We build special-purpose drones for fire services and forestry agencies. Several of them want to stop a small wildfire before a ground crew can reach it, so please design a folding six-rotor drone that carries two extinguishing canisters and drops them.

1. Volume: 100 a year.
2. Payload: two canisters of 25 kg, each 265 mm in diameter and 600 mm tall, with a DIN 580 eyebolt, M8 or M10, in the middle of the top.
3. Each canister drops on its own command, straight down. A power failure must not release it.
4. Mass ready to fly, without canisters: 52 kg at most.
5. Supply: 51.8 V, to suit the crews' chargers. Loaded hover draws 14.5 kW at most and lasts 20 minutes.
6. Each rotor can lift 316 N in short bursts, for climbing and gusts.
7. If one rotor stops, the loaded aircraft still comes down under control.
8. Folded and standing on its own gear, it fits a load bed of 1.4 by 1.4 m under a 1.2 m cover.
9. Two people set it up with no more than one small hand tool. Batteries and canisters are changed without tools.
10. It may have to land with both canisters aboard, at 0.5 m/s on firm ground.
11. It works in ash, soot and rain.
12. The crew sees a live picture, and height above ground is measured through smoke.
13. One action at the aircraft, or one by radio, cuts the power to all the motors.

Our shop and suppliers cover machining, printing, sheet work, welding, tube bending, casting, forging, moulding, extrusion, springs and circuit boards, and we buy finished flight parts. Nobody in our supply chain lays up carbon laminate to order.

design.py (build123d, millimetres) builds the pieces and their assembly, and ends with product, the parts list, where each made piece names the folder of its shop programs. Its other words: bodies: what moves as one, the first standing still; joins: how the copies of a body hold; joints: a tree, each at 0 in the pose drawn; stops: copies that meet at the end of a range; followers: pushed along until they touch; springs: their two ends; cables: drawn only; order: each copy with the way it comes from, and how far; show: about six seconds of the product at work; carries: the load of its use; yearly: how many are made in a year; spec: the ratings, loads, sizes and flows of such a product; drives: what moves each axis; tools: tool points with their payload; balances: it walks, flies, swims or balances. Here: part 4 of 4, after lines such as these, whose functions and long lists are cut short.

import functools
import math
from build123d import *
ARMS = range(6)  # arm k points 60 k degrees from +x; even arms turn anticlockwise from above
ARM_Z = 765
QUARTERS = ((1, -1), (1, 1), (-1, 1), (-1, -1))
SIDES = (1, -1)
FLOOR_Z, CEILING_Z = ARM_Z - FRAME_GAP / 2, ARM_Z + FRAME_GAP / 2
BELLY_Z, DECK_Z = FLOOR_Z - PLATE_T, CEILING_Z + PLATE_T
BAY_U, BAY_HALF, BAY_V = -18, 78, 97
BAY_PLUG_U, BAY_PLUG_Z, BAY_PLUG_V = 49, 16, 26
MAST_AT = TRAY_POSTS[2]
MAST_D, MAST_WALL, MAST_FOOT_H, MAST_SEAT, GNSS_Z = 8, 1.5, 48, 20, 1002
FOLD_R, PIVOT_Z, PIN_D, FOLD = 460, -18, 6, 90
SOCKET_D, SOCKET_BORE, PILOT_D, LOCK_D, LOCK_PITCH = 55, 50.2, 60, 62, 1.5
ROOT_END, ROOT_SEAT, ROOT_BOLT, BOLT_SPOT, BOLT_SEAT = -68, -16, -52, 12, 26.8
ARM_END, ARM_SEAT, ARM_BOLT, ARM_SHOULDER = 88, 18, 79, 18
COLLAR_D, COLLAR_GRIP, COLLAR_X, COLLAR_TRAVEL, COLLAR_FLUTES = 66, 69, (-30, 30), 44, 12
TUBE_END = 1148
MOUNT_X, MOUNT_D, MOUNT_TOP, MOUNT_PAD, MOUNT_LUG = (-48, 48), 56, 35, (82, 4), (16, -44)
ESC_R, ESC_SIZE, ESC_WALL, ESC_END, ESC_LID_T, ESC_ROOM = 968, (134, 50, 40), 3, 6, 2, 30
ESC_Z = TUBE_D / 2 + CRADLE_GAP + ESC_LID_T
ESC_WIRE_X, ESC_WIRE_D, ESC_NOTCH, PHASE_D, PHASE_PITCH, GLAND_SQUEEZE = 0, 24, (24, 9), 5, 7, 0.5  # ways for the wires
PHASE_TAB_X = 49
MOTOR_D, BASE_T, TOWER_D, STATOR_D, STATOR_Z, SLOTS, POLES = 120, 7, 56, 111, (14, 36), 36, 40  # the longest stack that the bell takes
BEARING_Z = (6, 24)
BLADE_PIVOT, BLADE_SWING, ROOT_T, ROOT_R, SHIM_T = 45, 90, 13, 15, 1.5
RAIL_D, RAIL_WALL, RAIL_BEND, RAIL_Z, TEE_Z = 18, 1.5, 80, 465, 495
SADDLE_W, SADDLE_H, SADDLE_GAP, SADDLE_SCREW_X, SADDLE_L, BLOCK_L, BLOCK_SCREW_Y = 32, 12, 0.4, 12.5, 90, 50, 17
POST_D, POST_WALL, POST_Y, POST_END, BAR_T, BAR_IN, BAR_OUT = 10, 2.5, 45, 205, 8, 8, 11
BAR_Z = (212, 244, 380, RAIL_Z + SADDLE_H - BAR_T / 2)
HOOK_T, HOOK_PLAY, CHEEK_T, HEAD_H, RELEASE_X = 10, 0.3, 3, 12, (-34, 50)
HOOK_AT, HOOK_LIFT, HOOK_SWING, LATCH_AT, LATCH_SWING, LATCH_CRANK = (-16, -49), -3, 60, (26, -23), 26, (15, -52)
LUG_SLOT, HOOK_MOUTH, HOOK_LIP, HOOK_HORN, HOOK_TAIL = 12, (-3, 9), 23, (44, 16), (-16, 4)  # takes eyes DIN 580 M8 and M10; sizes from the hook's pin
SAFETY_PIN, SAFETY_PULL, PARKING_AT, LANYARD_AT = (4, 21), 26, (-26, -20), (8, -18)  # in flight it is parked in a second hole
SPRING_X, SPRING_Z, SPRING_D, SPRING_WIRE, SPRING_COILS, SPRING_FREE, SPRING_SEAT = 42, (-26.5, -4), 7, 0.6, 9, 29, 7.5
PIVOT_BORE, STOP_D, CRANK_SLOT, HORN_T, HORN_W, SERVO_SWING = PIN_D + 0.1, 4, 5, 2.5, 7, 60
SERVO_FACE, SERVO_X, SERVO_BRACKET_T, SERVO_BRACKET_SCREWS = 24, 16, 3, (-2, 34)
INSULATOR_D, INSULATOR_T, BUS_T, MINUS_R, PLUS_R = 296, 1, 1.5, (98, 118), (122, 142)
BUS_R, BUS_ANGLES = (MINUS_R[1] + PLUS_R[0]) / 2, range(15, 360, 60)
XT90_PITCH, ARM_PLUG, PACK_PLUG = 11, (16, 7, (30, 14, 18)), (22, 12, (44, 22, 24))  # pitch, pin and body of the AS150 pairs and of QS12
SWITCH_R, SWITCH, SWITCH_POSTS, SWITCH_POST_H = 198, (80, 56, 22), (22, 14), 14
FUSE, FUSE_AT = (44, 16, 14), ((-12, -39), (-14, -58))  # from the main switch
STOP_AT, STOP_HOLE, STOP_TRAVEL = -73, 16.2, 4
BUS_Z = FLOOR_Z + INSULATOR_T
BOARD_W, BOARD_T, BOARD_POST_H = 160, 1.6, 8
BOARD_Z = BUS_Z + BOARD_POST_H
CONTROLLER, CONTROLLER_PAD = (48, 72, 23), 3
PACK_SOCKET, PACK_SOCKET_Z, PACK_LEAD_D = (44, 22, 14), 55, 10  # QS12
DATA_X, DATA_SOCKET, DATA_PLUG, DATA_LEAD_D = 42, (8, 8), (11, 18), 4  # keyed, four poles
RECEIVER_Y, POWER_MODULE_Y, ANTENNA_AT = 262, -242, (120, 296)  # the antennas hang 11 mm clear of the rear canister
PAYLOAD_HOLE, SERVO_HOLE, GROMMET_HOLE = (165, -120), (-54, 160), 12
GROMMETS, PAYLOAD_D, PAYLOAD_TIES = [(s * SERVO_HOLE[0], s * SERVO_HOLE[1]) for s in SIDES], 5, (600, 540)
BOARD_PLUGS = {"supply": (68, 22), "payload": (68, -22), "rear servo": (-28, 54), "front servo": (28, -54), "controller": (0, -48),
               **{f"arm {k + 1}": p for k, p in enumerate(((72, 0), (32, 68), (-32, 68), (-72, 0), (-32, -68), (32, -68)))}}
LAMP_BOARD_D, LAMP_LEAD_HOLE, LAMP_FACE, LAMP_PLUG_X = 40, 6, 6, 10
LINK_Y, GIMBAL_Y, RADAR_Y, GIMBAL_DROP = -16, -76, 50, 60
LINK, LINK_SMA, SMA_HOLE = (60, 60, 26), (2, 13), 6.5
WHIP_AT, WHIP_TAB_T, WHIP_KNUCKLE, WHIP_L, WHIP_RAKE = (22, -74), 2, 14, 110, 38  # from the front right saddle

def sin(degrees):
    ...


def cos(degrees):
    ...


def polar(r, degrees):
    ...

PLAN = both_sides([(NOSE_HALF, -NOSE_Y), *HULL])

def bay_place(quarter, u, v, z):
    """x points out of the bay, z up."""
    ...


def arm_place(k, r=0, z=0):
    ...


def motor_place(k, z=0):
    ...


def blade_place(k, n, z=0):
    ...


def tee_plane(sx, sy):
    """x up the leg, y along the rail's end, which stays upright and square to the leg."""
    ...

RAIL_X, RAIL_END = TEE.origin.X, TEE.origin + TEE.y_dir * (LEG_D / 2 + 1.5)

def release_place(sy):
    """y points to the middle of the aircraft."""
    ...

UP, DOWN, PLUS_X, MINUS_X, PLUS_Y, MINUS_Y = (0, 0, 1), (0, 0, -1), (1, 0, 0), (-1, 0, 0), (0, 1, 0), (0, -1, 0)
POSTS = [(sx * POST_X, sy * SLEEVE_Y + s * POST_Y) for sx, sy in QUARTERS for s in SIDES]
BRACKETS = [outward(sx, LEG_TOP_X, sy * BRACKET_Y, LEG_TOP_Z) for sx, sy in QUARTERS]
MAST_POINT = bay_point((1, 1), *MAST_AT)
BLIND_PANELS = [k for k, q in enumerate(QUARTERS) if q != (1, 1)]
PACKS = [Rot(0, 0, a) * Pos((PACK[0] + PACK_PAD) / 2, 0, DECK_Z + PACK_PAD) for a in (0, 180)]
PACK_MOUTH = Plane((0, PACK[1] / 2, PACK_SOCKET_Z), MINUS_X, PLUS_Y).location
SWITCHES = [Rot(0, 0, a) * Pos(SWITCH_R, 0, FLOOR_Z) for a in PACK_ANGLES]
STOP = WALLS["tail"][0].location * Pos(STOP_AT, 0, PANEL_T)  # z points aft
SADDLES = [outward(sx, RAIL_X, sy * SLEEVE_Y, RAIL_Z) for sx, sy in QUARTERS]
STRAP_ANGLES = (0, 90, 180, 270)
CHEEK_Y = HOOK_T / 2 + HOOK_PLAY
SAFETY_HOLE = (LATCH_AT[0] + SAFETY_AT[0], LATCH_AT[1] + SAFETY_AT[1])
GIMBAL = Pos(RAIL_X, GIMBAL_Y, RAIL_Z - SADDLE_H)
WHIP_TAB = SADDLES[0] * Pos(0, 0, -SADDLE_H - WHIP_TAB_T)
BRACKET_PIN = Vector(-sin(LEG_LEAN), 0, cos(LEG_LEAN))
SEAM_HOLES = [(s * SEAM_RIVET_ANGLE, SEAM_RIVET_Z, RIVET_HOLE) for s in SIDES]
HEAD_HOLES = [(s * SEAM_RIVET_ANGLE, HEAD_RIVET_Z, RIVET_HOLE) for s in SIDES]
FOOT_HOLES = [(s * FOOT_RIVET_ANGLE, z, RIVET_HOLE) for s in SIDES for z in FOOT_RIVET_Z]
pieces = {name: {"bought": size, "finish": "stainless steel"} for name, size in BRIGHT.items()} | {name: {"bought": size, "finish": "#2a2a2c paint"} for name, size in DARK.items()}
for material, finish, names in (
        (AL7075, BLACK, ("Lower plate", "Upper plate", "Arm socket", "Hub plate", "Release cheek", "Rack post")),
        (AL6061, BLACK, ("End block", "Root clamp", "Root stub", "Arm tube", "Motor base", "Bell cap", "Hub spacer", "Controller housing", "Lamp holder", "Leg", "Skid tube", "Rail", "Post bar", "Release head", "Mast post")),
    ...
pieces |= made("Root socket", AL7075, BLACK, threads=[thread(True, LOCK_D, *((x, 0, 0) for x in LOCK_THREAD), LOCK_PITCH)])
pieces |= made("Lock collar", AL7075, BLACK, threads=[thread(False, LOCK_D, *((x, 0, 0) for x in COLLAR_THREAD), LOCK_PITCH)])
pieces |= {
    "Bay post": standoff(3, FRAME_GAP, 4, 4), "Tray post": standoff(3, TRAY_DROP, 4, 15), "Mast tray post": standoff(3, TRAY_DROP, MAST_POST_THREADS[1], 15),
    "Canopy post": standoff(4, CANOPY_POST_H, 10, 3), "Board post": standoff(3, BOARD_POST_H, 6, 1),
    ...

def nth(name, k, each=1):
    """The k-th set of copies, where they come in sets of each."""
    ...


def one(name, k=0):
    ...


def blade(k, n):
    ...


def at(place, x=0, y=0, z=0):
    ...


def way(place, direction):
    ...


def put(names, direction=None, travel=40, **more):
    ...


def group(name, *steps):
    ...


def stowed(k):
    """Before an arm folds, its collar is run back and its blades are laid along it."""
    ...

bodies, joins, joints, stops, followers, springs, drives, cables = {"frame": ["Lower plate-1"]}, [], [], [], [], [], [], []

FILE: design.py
COLLAR_OFF = 360 * COLLAR_TRAVEL / LOCK_PITCH  # its guard is slackened first; it leaves the root socket's thread after six turns and slides the rest

for k in ARMS:
    n, fold = k + 1, arm_place(k, FOLD_R)
    bodies[f"arm {n}"] = [c for name, each in (("Arm socket", 1), ("Fold bush", 2), ("Arm tube", 1), ("Tube tie", 1), ("Motor mount", 1), ("Mount screw", 2), ("Motor screw", 4), ("Motor base", 1), ("Stator", 1), ("Stator key", 1),
                                               ("Bearing outer ring", 2), ("Controller housing", 1), ("Speed controller", 1), ("Controller lid", 1), ("Wire sleeve", 1), ("Phase gland", 1), ("Vent plug", 1),
                                               ("Controller cradle", 2), ("Controller strap", 1), ("Strap screw", 4), ("Lamp holder", 1), ("Lamp socket", 1), ("Lamp board", 1), ("Lamp lens", 1), ("Lamp screw", 2))
                          for c in nth(name, k, each)] + [one("Cross bolt", 2 * k + 1), one("Cross nut", 2 * k + 1), one("Fold liner", 2 * k)]
    bodies[f"collar {n}"] = [one("Lock collar", k), one("Collar guard", k)]
    bodies[f"rotor {n}"] = [c for name, each in (("Bell cap", 1), ("Magnet ring", 1), ("Motor shaft", 1), ("Bearing inner ring", 2), ("Bearing spacer", 2), ("Shaft washer", 1), ("Shaft screw", 1), ("Hub plate", 2),
                                                 ("Hub spacer", 1), ("Hub screw", 4), ("Blade washer", 4), ("Blade bolt", 2), ("Blade nut washer", 2), ("Blade nut", 2)) for c in nth(name, k, each)]
    joins += [[one("Root stub", k), one("Root socket", k), "glue"], [one("Arm tube", k), one("Arm socket", k), "glue"], [one("Fold pin", k), one("Root socket", k), "press"], [one("Root clamp", k), one("Root stub", k), "clamp"],
              [one("Stub seal", k), one("Root stub", k), "press"],
              [one("Tube tie", k), one("Arm tube", k), "tie"], [one("Motor mount", k), one("Arm tube", k), "clamp"], [one("Wire sleeve", k), one("Arm tube", k), "press"], [one("Wire sleeve", k), one("Controller lid", k), "press"],
              [one("Stator", k), one("Motor base", k), "glue"], [one("Stator key", k), one("Motor base", k), "press"], [one("Magnet ring", k), one("Bell cap", k), "glue"], [one("Motor shaft", k), one("Bell cap", k), "press"],
              [one("Speed controller", k), one("Controller housing", k), "glue"], [one("Controller lid", k), one("Controller housing", k), "glue"], [one("Phase gland", k), one("Controller housing", k), "glue"],
              [one("Shaft screw", k), one("Motor shaft", k), "glue"], [one("Lamp socket", k), one("Lamp holder", k), "glue"], [one("Lamp board", k), one("Lamp holder", k), "glue"], [one("Lamp lens", k), one("Lamp holder", k), "glue"],
              *([ring, one("Motor base", k), "press"] for ring in nth("Bearing outer ring", k, 2)),
              *([bush, one("Arm socket", k), "press"] for bush in nth("Fold bush", k, 2)),
              *([liner, one(name, k), "glue"] for liner, name in zip(nth("Fold liner", k, 2), ("Arm socket", "Root socket"))),
              *([cradle, one("Controller lid", k), "glue"] for cradle in nth("Controller cradle", k, 2)),
              *([one("Blade bush", 2 * k + i), blade(k, i), "glue"] for i in (0, 1)),
              *([screw, one("Bell cap", k), "glue"] for screw in nth("Hub screw", k, 4)), *([screw, one("Motor base", k), "glue"] for screw in nth("Motor screw", k, 4))]
    joints += [{"name": f"fold {n}", "type": "hinge", "on": "frame", "moves": f"arm {n}", "at": at(fold, z=PIVOT_Z), "axis": way(fold, PLUS_Y), "range": [0, FOLD], "after": stowed(k), "holds_by": [one("Fold brake", 2 * k), one("Arm socket", k)]},
               {"name": f"collar {n}", "type": "screw", "on": f"arm {n}", "moves": f"collar {n}", "at": at(fold), "axis": way(fold, PLUS_X), "pitch": LOCK_PITCH, "range": [0, COLLAR_OFF], "comes_out": True},
               {"name": f"rotor {n}", "type": "hinge", "on": f"arm {n}", "moves": f"rotor {n}", "at": at(motor_place(k, BEARING_Z[1])), "axis": list(UP)}]
    stops += [{"joint": f"fold {n}", "at": angle, "between": [one("Arm socket", k), one("Root socket", k)]} for angle in (0, FOLD)]
    drives.append({"joint": f"rotor {n}", "by": [one("Stator", k), one("Magnet ring", k)], "rated": 9.8, "peak": 15, "speed": 3600 * 6})
    for i, letter in enumerate("ab"):
        bodies[f"blade {n}{letter}"] = [blade(k, i), one("Blade bush", 2 * k + i)]
        joints.append({"name": f"blade {n}{letter}", "type": "hinge", "on": f"rotor {n}", "moves": f"blade {n}{letter}", "at": at(blade_place(k, i)), "axis": list(UP), "range": [-BLADE_SWING, BLADE_SWING],
                       "holds_by": [one("Blade washer", 4 * k + 2 * i), blade(k, i)]})
        stops += [{"joint": f"blade {n}{letter}", "at": angle, "between": [blade(k, i), one("Hub spacer", k)]} for angle in (-BLADE_SWING, BLADE_SWING)]

# The aircraft is loaded on its skids, with the stop button in. A sleeve comes off by its four thumb screws and is slipped over a standing canister; both slide in
# between the posts from nose or tail, and the sleeve is screwed back. An open hook hangs on its stop. The canister, its eye in plain view, is lifted 45 mm: the eye raises
# the hook's horn, which turns the lip through the eye, and the latch snaps under the horn. The safety pin then locks the latch until the crew stands clear.
# With the pin out, the servo only pushes the latch open, and so does a finger on its lever.
for k, (sy, name) in enumerate(zip(SIDES, ("rear", "front"))):
    place = release_place(sy)
    bodies[f"{name} servo"], bodies[f"{name} latch"], bodies[f"{name} hook"] = [one("Servo horn", k)], [one("Latch", k), one("Latch pin", k)], [one("Hook", k)]
    joins += [[pin, cheek, "press"] for pin in (*nth("Release pin", k, 2), *nth("Hook stop", k, 2)) for cheek in nth("Release cheek", k, 2)] + [[one("Latch pin", k), one("Latch", k), "press"]]
    bodies[f"{name} pin"], armed = [one("Safety pin", k)], {f"{name} pin": SAFETY_PULL}
    joints.append({"name": f"{name} pin", "type": "slide", "on": "frame", "moves": f"{name} pin", "at": at(place, SAFETY_HOLE[0], 0, SAFETY_HOLE[1]), "axis": way(place, MINUS_Y), "range": [0, SAFETY_PULL], "comes_out": True})
    stops.append({"joint": f"{name} pin", "at": 0, "between": [one("Safety pin", k), one("Release cheek", 2 * k)]})
    joints += [{"name": f"{name} {piece}", "type": "hinge", "on": "frame", "moves": f"{name} {piece}", "at": at(place, LATCH_AT[0], 0, LATCH_AT[1]), "axis": way(place, MINUS_Y), "range": [0, swing], "after": armed}
               for piece, swing in (("servo", SERVO_SWING), ("latch", LATCH_SWING))]
    joints.append({"name": f"{name} hook", "type": "hinge", "on": "frame", "moves": f"{name} hook", "at": at(place, HOOK_AT[0], 0, HOOK_AT[1]), "axis": way(place, PLUS_Y), "range": [HOOK_LIFT, HOOK_SWING],
                   "after": armed | {f"{name} servo": SERVO_SWING}, "holds_by": [one("Latch", k), one("Hook", k)]})
    stops += [{"joint": f"{name} hook", "at": angle, "between": [one("Hook", k), pin]} for angle, pin in zip((HOOK_LIFT, HOOK_SWING), nth("Hook stop", k, 2))]
    followers.append({"joint": f"{name} latch", "between": [one("Latch pin", k), one("Servo horn", k)], "toward": -1})
    springs.append({"copy": one("Latch spring", k), "from": [f"{name} latch", at(place, SPRING_X, 0, SPRING_Z[0])], "to": ["frame", at(place, SPRING_X, 0, SPRING_Z[1])]})
    drives.append({"joint": f"{name} servo", "by": [one("Servo", k), one("Servo horn", k)], "rated": 1.2, "peak": 3.4, "speed": 300})

for name, on, fixed, moving, axis, swing, torque in (("pan", "frame", "Gimbal base", "Gimbal pan arm", UP, [-135, 135], 0.1), ("roll", "pan", "Gimbal pan arm", "Gimbal roll arm", PLUS_Y, [-30, 30], 0.06),
                                                     ("tilt", "roll", "Gimbal roll arm", "Camera", PLUS_X, [-25, 90], 0.05)):
    bodies[name] = [one(moving)]
    joints.append({"name": name, "type": "hinge", "on": on, "moves": name, "at": at(GIMBAL, z=-GIMBAL_DROP), "axis": list(axis), "range": swing})
    drives.append({"joint": name, "by": [one(fixed), one(moving)], "rated": torque, "peak": 2 * torque, "speed": 60})

bodies["stop"] = ["Stop knob-1"]
joints.append({"name": "stop", "type": "slide", "on": "frame", "moves": "stop", "at": at(STOP), "axis": way(STOP, DOWN), "range": [0, STOP_TRAVEL], "holds_by": ["Stop button-1", "Stop knob-1"]})
stops.append({"joint": "stop", "at": STOP_TRAVEL, "between": ["Stop knob-1", "Stop button-1"]})

for k, (sx, sy) in enumerate(QUARTERS):
    side = SIDES.index(sx)
    joins += [[one("Skid spigot", k), one("Leg", k), "glue"], [one("Skid spigot", k), one("Skid tube", side), "glue"], [one("Skid sleeve", k), one("Leg", k), "press"],
              [one("Leg bracket", k), one("Leg", k), "clamp"], *([pin, one("Leg bracket", k), "press"] for pin in nth("Leg pin", k, 2)), [one("Bay socket", k), one("Side panel", k), "glue"],
              *([half, tube, "clamp"] for half in nth("Tee half", k, 2) for tube in (one("Leg", k), one("Rail", side))),
              *([one("Rail saddle", k + 4 * half), one("Rail", side), "clamp"] for half in (0, 1)), [one("Pack pad", k), "Upper plate-1", "glue"]]
joins += [[plug, bus, "solder"] for plug in nth("Bus plug", 0, 6) + nth("Pack plug", 0, 2) for bus in ("Plus bus-1", "Minus bus-1")]
joins += [[strap, pack, "tie"] for strap in nth("Pack strap", 0, 2) for pack in (*nth("Flight pack", 0, 2), "Upper plate-1")]
joins += [[one(plug, k), one("Flight pack", k), "press"] for plug in ("Isolating plug", "Data plug") for k in (0, 1)] + [[pad, "Flight pack-1", "glue"] for pad in nth("Pack pad", 2, 2)]
joins += [[tie, "Rack post-1", "tie"] for tie in nth("Lead tie", 0, 2)]
joins += [[block, "Rail-1", "clamp"] for block in nth("Rail block", 0, 6)] + [[one("Socket cap", k), one("Bay socket", k + 1), "press"] for k in range(3)]
joins += [[piece, "Lower plate-1", "glue"] for piece in (*nth("Main switch", 0, 2), *nth("Bay fuse", 0, 4), "Drain dam-1", "Intake filter-2")] + [["Intake filter-1", "Intake grille-1", "glue"], ["Intake grille-1", "Canopy-1", "glue"], ["Stop label-1", "Canopy-1", "glue"]]
joins += [[one("Blind grommet", i), one("Side panel", k), "press"] for i, k in enumerate(BLIND_PANELS)]
joins += [[pad, "Tail panel-1", "glue"] for pad in nth("Outlet filter", 0, 2)] + [[one("Sleeve spacer", k), one("Upper sleeve", SIDES.index(QUARTERS[k % 4][1])), "press"] for k in range(8)]
ROUND_THE_HULL = [one(f"{name} panel", k) for name, k in (("Cheek", 0), ("Corner", 0), ("Side", 0), ("Flank", 0), ("Side", 1), ("Corner", 1), ("Tail", 0),
                                                          ("Corner", 2), ("Side", 2), ("Flank", 1), ("Side", 3), ("Corner", 3), ("Cheek", 1), ("Nose", 0))]
joins += [[one("Corner seal", k), ROUND_THE_HULL[k - i], "glue"] for k in range(len(PLAN)) for i in (0, 1)] + [["Lead bush-1", "Mast post-1", "press"]]
joins += [["Blanking plug-1", "Bay socket-1", "press"], ["Mast-1", "Mast foot-1", "glue"], ["Satellite antenna-1", "Mast-1", "glue"], ["Edge seal-1", "Upper plate-1", "glue"], ["Flight controller pad-1", "Distribution board-1", "glue"],
          ["Flight controller-1", "Flight controller pad-1", "glue"], ["Receiver-1", "Lower plate-1", "glue"], ["Power module-1", "Lower plate-1", "glue"]]


# ---------------------------------------------------------------- order of assembly
# A motor's leads are soldered to its controller on the bench, before the potting, and the two are lowered on the arm together. The controller's leads go into the tube
# before it is strapped down: its lamp lead is plugged at the open end, and its supply leads pass the fold one plug at a time.
# The fold's plates and washers ride on a slave pin. The tongue is pressed into its fork, whose cheeks climb the washers' cones, and the fold pin pushes the slave pin out.
def arm_steps(k):
    place = arm_place(k)
    out, back, left, right = (way(place, d) for d in (PLUS_X, MINUS_X, PLUS_Y, MINUS_Y))
    bearings = [[one(ring, 2 * k + i) for ring in ("Bearing outer ring", "Bearing inner ring")] for i in (0, 1)]
    return [
        group(f"bell {k + 1}", put(one("Bell cap", k)), put(one("Motor shaft", k), UP, 60), put(one("Magnet ring", k), DOWN), put(one("Bearing spacer", 2 * k + 1), DOWN, 50)),
        group(f"motor {k + 1}", put(one("Motor base", k)), put(bearings[0], DOWN), put(one("Bearing spacer", 2 * k), UP), put(bearings[1], UP), put(one("Stator key", k), UP), put(one("Stator", k), UP), put(f"@bell {k + 1}", UP, 50),
              put(one("Shaft washer", k), DOWN), put(one("Shaft screw", k), DOWN)),
        group(f"lid {k + 1}", put(one("Controller lid", k)), put(one("Wire sleeve", k), UP), put(nth("Controller cradle", k, 2), DOWN)),
        group(f"controller {k + 1}", put(one("Controller housing", k)), put(one("Speed controller", k), DOWN, 50), put(one("Vent plug", k), back), put(one("Phase gland", k), DOWN), put(f"@lid {k + 1}", DOWN)),
        group(f"lamp {k + 1}", put(one("Lamp holder", k)), put(one("Lamp socket", k), back), put(one("Lamp board", k), out), put(one("Lamp lens", k), out)),
        group(f"tongue {k + 1}", put(one("Arm socket", k)), put(one("Fold bush", 2 * k), left), put(one("Fold bush", 2 * k + 1), right), put(one("Fold liner", 2 * k), out, 90), put(one("Arm tube", k), out, 90),
              *(put(one(name, 2 * k + i), side) for name in ("Fold brake", "Fold spring washer") for i, side in enumerate((left, right)))),
        group(f"whole arm {k + 1}", put(one("Root socket", k)), put(one("Collar seal", k), in_place="opened"), put(one("Fold liner", 2 * k + 1), back, 70),
              put(one("Root stub", k), back, 70), put(one("Stub seal", k), in_place="opened"), put(one("Cross bolt", 2 * k), right, 70), put(one("Cross nut", 2 * k), left),
              put(f"@tongue {k + 1}", out), put(one("Fold pin", k), left, 60), put(one("Lock collar", k), out, 740), put(one("Collar guard", k), UP), put(one("Cross bolt", 2 * k + 1), right, 70),
              put(one("Cross nut", 2 * k + 1), left), put(one("Motor mount", k), out, 110), put([f"@controller {k + 1}", f"@motor {k + 1}"], UP), put(one("Controller strap", k), DOWN, 100),
              put(nth("Strap screw", 2 * k, 2), left), put(nth("Strap screw", 2 * k + 1, 2), right), put(f"@lamp {k + 1}", out), put(one("Lamp screw", 2 * k), left), put(one("Lamp screw", 2 * k + 1), right),
              put(nth("Mount screw", k, 2), right), put(nth("Motor screw", k, 4), DOWN, 80), put(one("Tube tie", k), in_place="tied"))]


def propeller_steps(k):
    washers = nth("Blade washer", k, 4)
    return [group(f"propeller {k + 1}", put(one("Hub plate", 2 * k)), put([one("Hub spacer", k), *washers[::2]], UP), put([blade(k, 0), blade(k, 1)], UP), put(nth("Blade bush", k, 2), UP), put(washers[1::2], UP),
                  put(one("Hub plate", 2 * k + 1), UP), put(nth("Blade bolt", k, 2), UP), put(nth("Blade nut washer", k, 2), DOWN), put(nth("Blade nut", k, 2), DOWN)),
            put(f"@propeller {k + 1}", UP), put(nth("Hub screw", k, 4), UP, 50)]


def release_steps(k):
    inward, outboard = (way(release_place(SIDES[k]), d) for d in (PLUS_Y, MINUS_Y))
    return [group(f"latch {k + 1}", put(one("Latch", k)), put(one("Latch pin", k), inward)),
            group(f"release {k + 1}", put(one("Release cheek", 2 * k)), put([*nth("Release pin", k, 2), *nth("Hook stop", k, 2)], inward), put(one("Hook", k), inward), put(f"@latch {k + 1}", inward),
                  put(one("Release cheek", 2 * k + 1), inward), put(one("Latch spring", k), UP), put(one("Release head", k), UP), put(nth("Cheek bolt", k, 2), inward), put(nth("Cheek nut", k, 2), outboard)),
            group(f"servo {k + 1}", put(one("Servo bracket", k)), put([one("Servo", k), one("Servo horn", k)], outboard, 50), put(nth("Servo screw", k, 4), outboard)),
            put(f"@release {k + 1}", DOWN), put(nth("Release screw", k, 2), UP), put(f"@servo {k + 1}", inward, 30), put(nth("Servo bracket screw", k, 2), UP), put(one("Safety pin", k), outboard, SAFETY_PULL)]


def loop_steps(side):
    front, rear = (QUARTERS.index((SIDES[side], sy)) for sy in (-1, 1))
    steps, loop = [], [put(one("Skid tube", side))]
    for k, to_end, to_middle in ((front, MINUS_Y, PLUS_Y), (rear, PLUS_Y, MINUS_Y)):
        steps.append(group(f"leg {k + 1}", put(one("Leg", k)), put(one("Leg bracket", k), to_middle, 80), put(nth("Leg pin", k, 2), way(BRACKETS[k], -BRACKET_PIN)), put(one("Skid spigot", k), to_middle, 70),
                           put(one("Skid sleeve", k), to_middle, 160)))
        loop.append(put(f"@leg {k + 1}", to_end, 100))
    steps += [group(f"loop {side + 1}", *loop), put(f"@loop {side + 1}", DOWN), put([c for k in (front, rear) for name in ("Bracket clamp screw", "Bracket screw") for c in nth(name, k, 2)], UP, 110)]
    return steps


def rail_steps(side):
    ends = [(k, tee_plane(*q).z_dir) for k, q in enumerate(QUARTERS) if q[0] == SIDES[side]]
    steps = [put(one("Rail", side), (SIDES[side], 0, 0))]
    for k, z in ends:
        steps += [put(one("Tee half", 2 * k), z), put(one("Tee half", 2 * k + 1), -z), put(nth("Tee screw", k, 3), z, 20), put(nth("Tee nut", k, 3), -z, 15)]
    return steps


def sleeve_steps(k):
    sy, steps, plain = SIDES[k], [], iter(nth("Strap rivet", k, 4 * len(HEAD_HOLES) + 3 * len(FOOT_HOLES)))
    for i, a in enumerate(STRAP_ANGLES):
        clipped = a == 180 - 90 * sy
        steps += [put(piece, (cos(a), sin(a), 0)) for piece in [one("Sleeve strap", 4 * k + i)] + [one("Foot clip", k)] * clipped]
        rivets = [*zip(SEAM_HOLES, nth("Seam rivet", 4 * k + i, 2)), *zip(HEAD_HOLES, plain), *zip(FOOT_HOLES, nth("Clip rivet", k, 4) if clipped else plain)]
        steps += [put(rivet, (cos(a + b), sin(a + b), 0), 15) for (b, z, d), rivet in rivets]
    sides = [(q, sx) for q, (sx, y) in enumerate(QUARTERS) if y == sy]
    steps += [put([one("Sleeve spacer", q + 4 * i) for i in (0, 1)], (-sx, 0, 0), 15) for q, sx in sides]
    return [group(f"sleeve {k + 1}", put(one("Lower sleeve", k)), put(one("Upper sleeve", k), UP), *steps), put(f"@sleeve {k + 1}", (0, sy, 0), 300),
            *(put([one("Sleeve screw", q + 4 * i) for i in (0, 1)], (sx, 0, 0), 25) for q, sx in sides)]


def bar_steps():
    steps, screws = [], []
    for level, z in enumerate(BAR_Z):
        screws += [(level, sx) for sx, sy in QUARTERS for s in SIDES if (z, s) != (BAR_Z[2], 1)]
    for level in reversed(range(len(BAR_Z))):
        steps.append(put(nth("Post bar", level, 4), DOWN, BAR_Z[level] - POST_END + 20))
        steps += [put([one("Bar set screw", i) for i, where in enumerate(screws) if where == (level, sx)], (sx, 0, 0), 15) for sx in SIDES]
    return steps + [put([one("Thumb screw", k) for k, q in enumerate(QUARTERS) if q[0] == sx], (sx, 0, 0), 15) for sx in SIDES]


order = [
    put("Lower plate-1"), put(nth("Grommet", 0, 2), in_place="opened"), put("Payload gland-1", DOWN), put("Gland nut-1", UP),
    *release_steps(0), *release_steps(1),
    put(nth("Radio antenna", 0, 2), DOWN), put(nth("Antenna nut", 0, 2), UP), put(nth("Root clamp", 0, 6), UP), put(nth("Clamp foot screw", 1, 24), DOWN, 20),
    group("bus", put("Minus bus-1"), put("Pack plug-1", UP), put("Plus bus-1", DOWN), put([*nth("Bus plug", 0, 6), "Pack plug-2"], UP)),
    put("Bus insulator-1", UP), put("@bus", UP), put(nth("Bus screw", 0, 12), UP), put(nth("Board post", 0, 4), UP), put("Distribution board-1", UP), put(nth("Board screw", 0, 4), UP),
    put("Flight controller pad-1", UP), put(["Flight controller-1", "Receiver-1", "Power module-1", *nth("Main switch", 0, 2), *nth("Bay fuse", 0, 4), "Drain dam-1", "Intake filter-2"], UP),
    put(nth("Rack post", 0, 8), DOWN), put(nth("Post screw", 0, 8), UP),
    put(nth("End block", 0, 2), UP), put(nth("Block screw", 1, 2), DOWN),
    *(step for k, q in enumerate(QUARTERS) for step in (group(f"side {k + 1}", put(one("Side panel", k)), put(one("Bay socket", k), way(bay_place(q, 0, 0, 0), MINUS_X))), put(f"@side {k + 1}", UP))),
    group("tail", put("Tail panel-1"), put(["Stop button-1", "Stop knob-1"], PLUS_Y), put("Stop nut-1", MINUS_Y), put(nth("Outlet filter", 0, 2), MINUS_Y)),
    put(nth("Corner panel", 0, 4) + nth("Flank panel", 0, 2), UP), put(nth("Cheek panel", 0, 2), UP), put("@tail", UP), put("Nose panel-1", UP),
    put(nth("Panel screw", 0, 4), MINUS_Y), put(nth("Panel screw", 1, 4), PLUS_Y), put(nth("Corner seal", 0, len(PLAN)), UP, 70),
    *(step for k in ARMS for step in (*arm_steps(k), put(f"@whole arm {k + 1}", way(arm_place(k), PLUS_X), 150))),
    put(nth("Stub key", 0, 6), UP), put(nth("Clamp bolt", 0, 12), UP, 50), *bar_steps(), put(nth("Lead tie", 0, 2), in_place="tied"),
    *(put(plug, way(bay_place(q, 0, 0, 0), PLUS_X), 90) for plug, q in zip(("Blanking plug-1", *nth("Socket cap", 0, 3)), QUARTERS)),
    put("Mast grommet-1", in_place="opened"), *(put(one("Blind grommet", i), way(bay_place(QUARTERS[k], 0, 0, 0), PLUS_X), 90) for i, k in enumerate(BLIND_PANELS)),
    group("mast post", put("Mast post-1"), put("Lead bush-1", way(bay_place((1, 1), 0, 0, 0), MINUS_X))), put("@mast post", UP), put(nth("Bay post", 0, 28) + nth("Leg block", 0, 4), UP),
    group("deck", put("Upper plate-1"), put(nth("Canopy post", 0, 4), UP), put(nth("Canopy post nut", 0, 4), DOWN), put(nth("Edge trim", 0, 2), in_place="opened"),
          put(nth("Pack stop", 0, 4), UP), put(nth("Pack stop screw", 0, 8), UP)),
    put("@deck", UP), put(nth("Clamp foot screw", 0, 24) + nth("Bay screw", 0, 28) + nth("Block screw", 0, 2) + ["Mast foot-1"], UP),
    *loop_steps(0), *loop_steps(1), *rail_steps(0), *rail_steps(1),
    group("whip", put("Antenna tab-1"), put("Video antenna-1", DOWN), put("Antenna nut-3", UP)),
    put(nth("Rail saddle", 0, 4), UP), put(nth("Rail saddle", 1, 4), DOWN), put("@whip", DOWN), put(nth("Lower saddle screw", 0, 8), DOWN),
    put(nth("Stay", 0, 8), UP), put(nth("Upper saddle screw", 0, 8) + nth("Stay screw", 0, 8), UP),
    put(nth("Rail block", 0, 6)[::2], UP), put(nth("Rail block", 0, 6)[1::2], DOWN), put("Video link-1", UP), put(nth("Rail block screw", 0, 4), DOWN),
    put(["Gimbal base-1", "Gimbal pan arm-1", "Gimbal roll arm-1", "Camera-1"], DOWN), put(nth("Rail block screw", 1, 4), UP), put("Radar-1", DOWN), put(nth("Rail block screw", 2, 4), UP),
    *sleeve_steps(0), *sleeve_steps(1),
    put([*nth("Tray post", 0, 15), "Mast tray post-1"], DOWN, 130), *(put(one("Bay tray", k), way(bay_place(q, 0, 0, 0), PLUS_X), 110) for k, q in enumerate(QUARTERS)), put(nth("Tray screw", 0, 16), DOWN, 15),
    put("Mast-1", UP), put("Satellite antenna-1", UP), *(step for k in ARMS for step in propeller_steps(k)),
    put(["Edge seal-1", *nth("Pack pad", 0, 4)], UP), put("Flight pack-1", UP), put(nth("Pack pad", 2, 2), MINUS_X), put("Flight pack-2", UP),
    put(nth("Pack strap", 0, 2), in_place="tied"), put(["Isolating plug-1", "Data plug-1"], PLUS_Y), put(["Isolating plug-2", "Data plug-2"], MINUS_Y),
    group("grille", put("Intake grille-1"), put("Intake filter-1", DOWN)), put("Canopy-1", UP, 100), put("Stop label-1", UP), put("@grille", UP), put(nth("Canopy screw", 0, 4), UP)]


# ---------------------------------------------------------------- electrics
# Rails
#   51.8 V: two flight packs (300 A, 500 A peak each), each by a QS12 plug, leads of 25 mm2, a main switch and a second QS12 to the coated bus rings;
#     280 A in loaded hover, which one pack bears alone, and 760 A for seconds at full throttle.
#     Packs in the bays, at the same charge, join ahead of the main switches, each by an XT90 socket and an 80 A fuse.
#   12 V 3.3 A: converter on the distribution board, behind a fuse and a surge clamp; for gimbal, video link and radar.
#   5 V 4 A, servos only: second converter on that board, behind its own fuse; the two latches work in turn.
#   5 V 3 A, flight controller, receiver and satellite antenna: the power module, by a fused lead and a diode from the pack side of each main switch,
#     so that they stay alive after a kill and on either pack alone.
#   12 V 0.2 A: each speed controller, for its lamp.
# Loads and inputs
#   Each motor: its speed controller (120 A, 150 A peak), three soldered phase wires of 8 mm2, 84 A in loaded hover; fed by a pair of AS150 plugs and two wires of 13 mm2, in braided sleeving through the fold;
#     throttle from the flight controller by way of the board.
#   Each servo: board socket, three cores. Gimbal motors and encoders: the gimbal's own driver, by the payload lead and the video link.
#   Radar (by the payload lead), receiver, satellite antenna: serial inputs of the flight controller. The video link sends by a coaxial lead and a whip of its own.
#   Each pack: current, charge used, cell voltages and temperature go by a CAN lead to a port of the flight controller, which lands when a pack drops out.
#   Stop button in the tail: one contact in the stop loop of each main switch; a channel of the receiver goes to their kill inputs. Either cuts every pack off the drives.
#     A kill holds until the button has been pushed and released; a lost signal changes nothing. Packs are changed and canisters loaded with the button in.
#   The small sockets are packed with silicone grease. There are no brakes or fans.
def cable(d, colour, *stretches):
    """Each stretch is a body, a place and points in that place."""
    points = [(body, Vector(at(place, *p))) for body, place, *run in stretches for p in run]
    ways = [(points[min(i + 1, len(points) - 1)][1] - p).normalized() + (p - points[max(i - 1, 0)][1]).normalized() if 0 < i < len(points) - 1
            else points[1][1] - p if i == 0 else p - points[-2][1] for i, (body, p) in enumerate(points)]
    cables.append({"d": d, "finish": f"{colour} rubber", "through": [[body, list(p), [round(v, 3) for v in w.normalized()]] for (body, p), w in zip(points, ways)]})


def socket(name, rise=14):
    """Out of a socket on the distribution board, upward."""
    return "frame", Pos(*BOARD_PLUGS[name], BOARD_Z + BOARD_T), (0, 0, 6), (0, 0, rise)


HERE, POLES_OF = Pos(), ((1, "red"), (-1, "black"))
PLUG_Z, PACK_PLUG_Z, CONTROLLER_Z = BUS_Z + BUS_T + 21, BUS_Z + BUS_T + 27, BOARD_Z + BOARD_T + CONTROLLER_PAD + 10


def slack(phase):
    """Two turns inside the arm's tube: 85 mm in hand, of which the fold takes 50."""
    return [(590 + 13 * n, 15 * sin(phase + 60 * n), 15 * cos(phase + 60 * n)) for n in range(13)]


for k in ARMS:
    arm, place, esc = f"arm {k + 1}", arm_place(k), arm_place(k, ESC_R + ESC_WIRE_X)
    for s, colour in POLES_OF:
        y = 3.6 * s
        cable(6.5, colour, ("frame", place, (BUS_R + ARM_PLUG[2][0] / 2, y, PLUG_Z - ARM_Z), (175, y, -2), (300, y, -8), (FOLD_R + ROOT_BOLT, y, 8), (FOLD_R - 18, y, 7)),
              (arm, place, (FOLD_R + 20, y, 7), (FOLD_R + ARM_BOLT, y, 8), *slack(60 * s), (810, 2 * y, -8)), (arm, esc, (-70, y, -13), (-26, y, -12), (-7.5, y, -4.5), (0, y, 14), (0, y, 31), (6, y, 44), (20, y, 50)))
    cable(3, "white", socket(arm), ("frame", place, (100, 0, 12), (175, 0, 10), (FOLD_R + ROOT_BOLT, 0, 14), (FOLD_R - 18, 0, 14)),
          (arm, place, (FOLD_R + 20, 0, 14), (FOLD_R + ARM_BOLT, 0, 14), *slack(0), (810, 0, 8)), (arm, esc, (-60, 0, 3), (-22, 0, 3), (-10, 0, 8), (-7, 0, 18), (-7, 0, 30), (-7, 0, 54)))
    cable(1.6, "white", (arm, esc, (2, 9, 54), (3, 8, 30), (4, 7.5, 17), (24, 8, 2)),
          (arm, arm_place(k, TUBE_END), *((x - 130, 14 * sin(6 * x), 14 * cos(6 * x)) for x in range(0, 90, 10)), (-24, 0, 0), (-12, 0, 0), (-2, 0, 0)))
    cable(1.6, "white", (arm, arm_place(k, TUBE_END), (-2, 0, 0), (12, 0, 0), (15.5, 0, -1.5), (17, 0, -LAMP_PLUG_X / 2), (15.5, 0, 1.5 - LAMP_PLUG_X), (12, 0, -LAMP_PLUG_X)))
    for y in (-PHASE_PITCH, 0, PHASE_PITCH):
        cable(PHASE_D, "black", (arm, esc, *((x, y, ESC_Z + ESC_NOTCH[1] / 2) for x in (PHASE_TAB_X, 62, 67)), (79, 0.8 * y, 38), (85, 0.75 * y, MOUNT_TOP + STATOR_Z[0] - 4)))

for turn, pack, switch in zip(SIDES, PACKS, SWITCHES):
    near, far = (bay_place(quarter, BAY_PLUG_U - BAY_U, 0, ARM_Z + BAY_PLUG_Z) for quarter in ((turn, turn), (turn, -turn)))
    (x, y), top, half = SWITCH_POSTS, SWITCH[2] + SWITCH_POST_H, Rot(0, 0, 90 - 90 * turn)
    for s, colour in POLES_OF:
        bow = [(*polar(46 + s * PACK_PLUG[0] / 2, a), z) for a, z in ((150, 854), (110, 851), (70, 847), (35, 843))]
        cable(PACK_LEAD_D, colour, ("frame", pack * PACK_MOUTH, *((s * PACK_PLUG[0] / 2, 0, z) for z in (-PACK_SOCKET[2], 8, 20))), ("frame", half * Pos(112, 188, 0), *bow),
              ("frame", switch, (x + 8 + 12 * s, 44 - 4 * s, 103), (x + 2 + 2 * s, 12 - s * y, 90), (x, -s * y, 62), (x, -s * y, top)))
        cable(PACK_LEAD_D, colour, ("frame", switch, (-x - 8, -s * y, PACK_PLUG_Z - FLOOR_Z), (BUS_R + PACK_PLUG[2][0] / 2 - SWITCH_R, -s * 8, PACK_PLUG_Z - FLOOR_Z)))
    for (u, v), bay, run in zip(FUSE_AT, (near, far), ([(-16, -40, 43), (6, -36, 50)], [(-34, -68, 42), (-46, -100, 52), (-66, -146, 52)])):
        cable(6, "red", ("frame", switch, (x - 4, -y - 7, top - 5), (x - 12, (v - y) / 2 - 4, top - 4), (u + 12, v + 2, FUSE[2] + 10), (u + 10, v, FUSE[2])))
        cable(6, "red", ("frame", switch, (u - 14, v, FUSE[2]), (u - 14, v, FUSE[2] + 12), *run), ("frame", bay, *((d, 0, XT90_PITCH / 2) for d in (-26, -8))))
    for bay, run in ((near, [(x + 7, y - 3, top - 5), (x + 18, y - 12, top)]), (far, [(x - 8, y, top - 4), (-4, 2, 40), (-22, -34, 46), (-44, -84, 43), (-60, -146, 42)])):
        cable(6, "black", ("frame", switch, *run), ("frame", bay, *((d, 0, -XT90_PITCH / 2) for d in (-22, -8))))
for s, switch, run in zip(SIDES, SWITCHES, (((56, 200), (68, 164), (92, 134)), ((30, 196), (-20, 184), (-72, 176), (-118, 116), (-150, 46), (-156, 0), (-148, -36)))):
    for d, z, start in ((3, 8, [("frame", STOP, (0, 0, -30), (0, 0, -44)), ("frame", HERE, (60, 236, 748))]), (2, 13, [("frame", HERE, (28 + 4 * s, RECEIVER_Y - 29.5, 741), (30 + 8 * s, 218, 744))])):
        cable(d, "yellow", *start, ("frame", Pos(0, 0, FLOOR_Z + z), *((x, y, 0) for x, y in run)), ("frame", switch, (-50, 26 * s, z), (-SWITCH[0] / 2, 20 * s, z)))
for (s, colour), radii in zip(POLES_OF, (PLUS_R, MINUS_R)):
    r = sum(radii) / 2
    cable(2.5, colour, ("frame", HERE, (*polar(r, 45), BUS_Z + BUS_T), (*polar(r - 8, 44), 760), (*polar(84, 30 + 2 * s), 772), (BOARD_PLUGS["supply"][0], BOARD_PLUGS["supply"][1] + 2.5 * s, BOARD_Z + 10)))
for s, colour in POLES_OF:  # from the pack side of each main switch, along the floor to the power module
    (x, y), z, floor = SWITCH_POSTS, SWITCH[2] + 4, Pos(0, 0, FLOOR_Z + 7 + 1.3 * s)
    cable(2.5, colour, ("frame", SWITCHES[0], (x + 7, -s * y - 3, z), (x + 20 - 2 * s, -s * y - 8, z), (46 - 2 * s, -42, 14)),
          ("frame", floor, (220, 44, 0), (192, 10, 0), (174, -44, 0), (140, -100, 0), (76, -164, 0), (36, -194, 0), (18, -212, 0), (17, POWER_MODULE_Y + 17.5, 0)))
    cable(2.5, colour, ("frame", SWITCHES[1], (x - 7, 4 - s * y, z), (6 - 2 * s, 14 - 8 * s, z), (5 - 2 * s, 33, z - 1)),
          ("frame", floor, (-142, -146, 8), (-116, -148, 0), (-76, -164, 0), (-36, -194, 0), (-18, -212, 0), (-17, POWER_MODULE_Y + 17.5, 0)))
for half, pack, x in zip((HERE, Rot(0, 0, 180)), PACKS, (1, -12)):
    cable(DATA_LEAD_D, "blue", ("frame", pack * PACK_MOUTH * Pos(DATA_X, 0), (0, 0, -DATA_SOCKET[1]), (0, 0, DATA_PLUG[1]), (0, 0, DATA_PLUG[1] + 5)),
          ("frame", half, (23, 202, 849), (20, 208, 834), (12, 204, 802), (x, 176, 784), (x, 90, 778), (x, 56, CONTROLLER_Z + 2), (x, CONTROLLER[1] / 2, CONTROLLER_Z)))
cable(3, "black", ("frame", HERE, (-6, POWER_MODULE_Y + 17.5, 742), (-12, -200, 749), (-34, -120, 776), (-18, -64, 772), (-14, -CONTROLLER[1] / 2, CONTROLLER_Z)))
cable(3, "grey", socket("controller"), ("frame", HERE, (0, -48, 774), (0, -45, 782), (0, -37, 785), (0, -29, 782), (0, -26, CONTROLLER_Z + CONTROLLER[2] - 10)))
cable(3, "black", ("frame", HERE, (-10, RECEIVER_Y - 29.5, 741), (-42, 190, 760), (-34, 110, 780), (-12, 60, 770), (-10, CONTROLLER[1] / 2, CONTROLLER_Z)))
cable(3, "black", ("frame", Pos(RAIL_X, 0, 0), (30, LINK_Y + 16, 488), (50, LINK_Y + 24, 480), (56, 28, 458), (48, RADAR_Y - 4, 444), (30, RADAR_Y, 442)))
for s in SIDES:
    cable(2, "black", ("frame", HERE, (s * 38, RECEIVER_Y + 15, 741), (s * 80, 281, 742), (s * 104, 290, 750), (s * (ANTENNA_AT[0] - 3), ANTENNA_AT[1] - 1, 751), (s * ANTENNA_AT[0], ANTENNA_AT[1], BELLY_Z + 9)))
    cable(3, "black", socket("rear servo" if s > 0 else "front servo"),
          ("frame", Rot(0, 0, 90 - 90 * s), (-36, 100, 776), (-48, 146, 768), *((*SERVO_HOLE, z) for z in (748, 738, 729, 724)), (-49, 162, 713), (-SERVO_X - 20, 166, BELLY_Z + LATCH_AT[1])))
cable(PAYLOAD_D, "black", socket("payload"), ("frame", HERE, (92, -62, 783), (150, -102, 778), *((*PAYLOAD_HOLE, z) for z in (756, 742, 710, 696))),
      ("frame", Pos(*POSTS[0], 0) * Pos((POST_D + PAYLOAD_D) / 2, 0, 0), (3, 10, 645), *((0, 0, z + more) for z in PAYLOAD_TIES for more in (10, -4)), (4, 4, 514)),
      ("frame", HERE, (190, -140, 496), (245, -118, 492), (RAIL_X - 10, -80, 491), (RAIL_X - 10, LINK_Y - 30, 490)))
cable(3, "black", ("frame", Pos(RAIL_X, 0, 0), (30, LINK_Y, 488), (50, LINK_Y - 10, 480), (56, -48, 462), (52, GIMBAL_Y + 6, 451), (36, GIMBAL_Y, 451)))
cable(3, "black", ("frame", Pos(RAIL_X + LINK_SMA[0], LINK_Y - LINK[1] / 2, RAIL_Z + SADDLE_H + LINK_SMA[1]), (0, -12, 0), (0, -30, 0)),
      ("frame", SADDLES[0], (14, 60, 16), (14, 0, 14), (18, -44, 19)), ("frame", WHIP_TAB * Pos(*WHIP_AT), (-1, 8, 29), (0, 0, 18), (0, 0, 9)))
for sy, name in zip(SIDES, ("rear", "front")):  # lanyards of the safety pins
    face = -CHEEK_Y - CHEEK_T
    cable(1, "grey", ("frame", release_place(sy), (LANYARD_AT[0], face + 1, LANYARD_AT[1]), (LANYARD_AT[0], face - 8, LANYARD_AT[1] - 2), (14, face - 24, -52), (30, face - 34, -62)),
          (f"{name} pin", release_place(sy), (SAFETY_HOLE[0], face - 25.3, SAFETY_HOLE[1])))
cable(3, "black", ("frame", Pos(*MAST_POINT, 0), (0, 0, GNSS_Z + 8), (0, 0, CEILING_Z - 7), (0, 0, ARM_Z + 10)),
      ("frame", bay_place((1, 1), MAST_AT[0], 0, ARM_Z), (11, 0, 3), (4, 0, 0), (-5, 0, 0), (-9, 0, 0)), ("frame", HERE, (178, 232, 768), (158, 202, 778), (155, 150, 784), (150, 100, 786), (70, 70, 784), (20, 56, 775), (12, CONTROLLER[1] / 2, CONTROLLER_Z)))


def spin(turns):
    return {f"rotor {k + 1}": 360 * turns * (-1) ** k for k in ARMS}


product = {
    "name": "Six-rotor wildfire drone",
    "yearly": 100,
    "pieces": pieces, "bodies": bodies, "joins": joins, "joints": joints, "stops": stops, "followers": followers, "springs": springs, "drives": drives, "cables": cables, "order": order,
    "balances": True,
    "tools": [{"on": one("Hook", k), "at": at(release_place(sy), z=HOOK_AT[1] + HOOK_MOUTH[0]), "payload_kg": 25} for k, sy in enumerate(SIDES)],
    "carries": [{"on": [one("Hook", k)], "newtons": 250} for k in (0, 1)],
    "show": [{"move": {"front pin": SAFETY_PULL, "rear pin": SAFETY_PULL}, "seconds": 0.4},
             {"move": spin(2) | {"pan": -70, "tilt": 35, "roll": 15}, "seconds": 1.1},
             {"move": spin(4) | {"pan": 70, "tilt": 90, "roll": 0, "front servo": SERVO_SWING}, "seconds": 0.9, "steady": True},
             {"move": spin(6) | {"front hook": HOOK_SWING, "rear servo": SERVO_SWING}, "seconds": 0.8, "steady": True},
             {"move": spin(8) | {"rear hook": HOOK_SWING, "pan": 0, "tilt": 0}, "seconds": 0.9},
             {"move": {joint: value + spin(8).get(joint, 0) for k in ARMS for joint, value in stowed(k).items()}, "seconds": 1.3},
             {"move": {f"fold {k + 1}": FOLD for k in ARMS}, "seconds": 1.4}],
    "spec": {"grams": 52000, "volts": 51.8, "watts": 14500, "loads": [{"on": "Motor mount-1", "newtons": 316, "way": list(UP), "at": at(motor_place(0))}]},
}
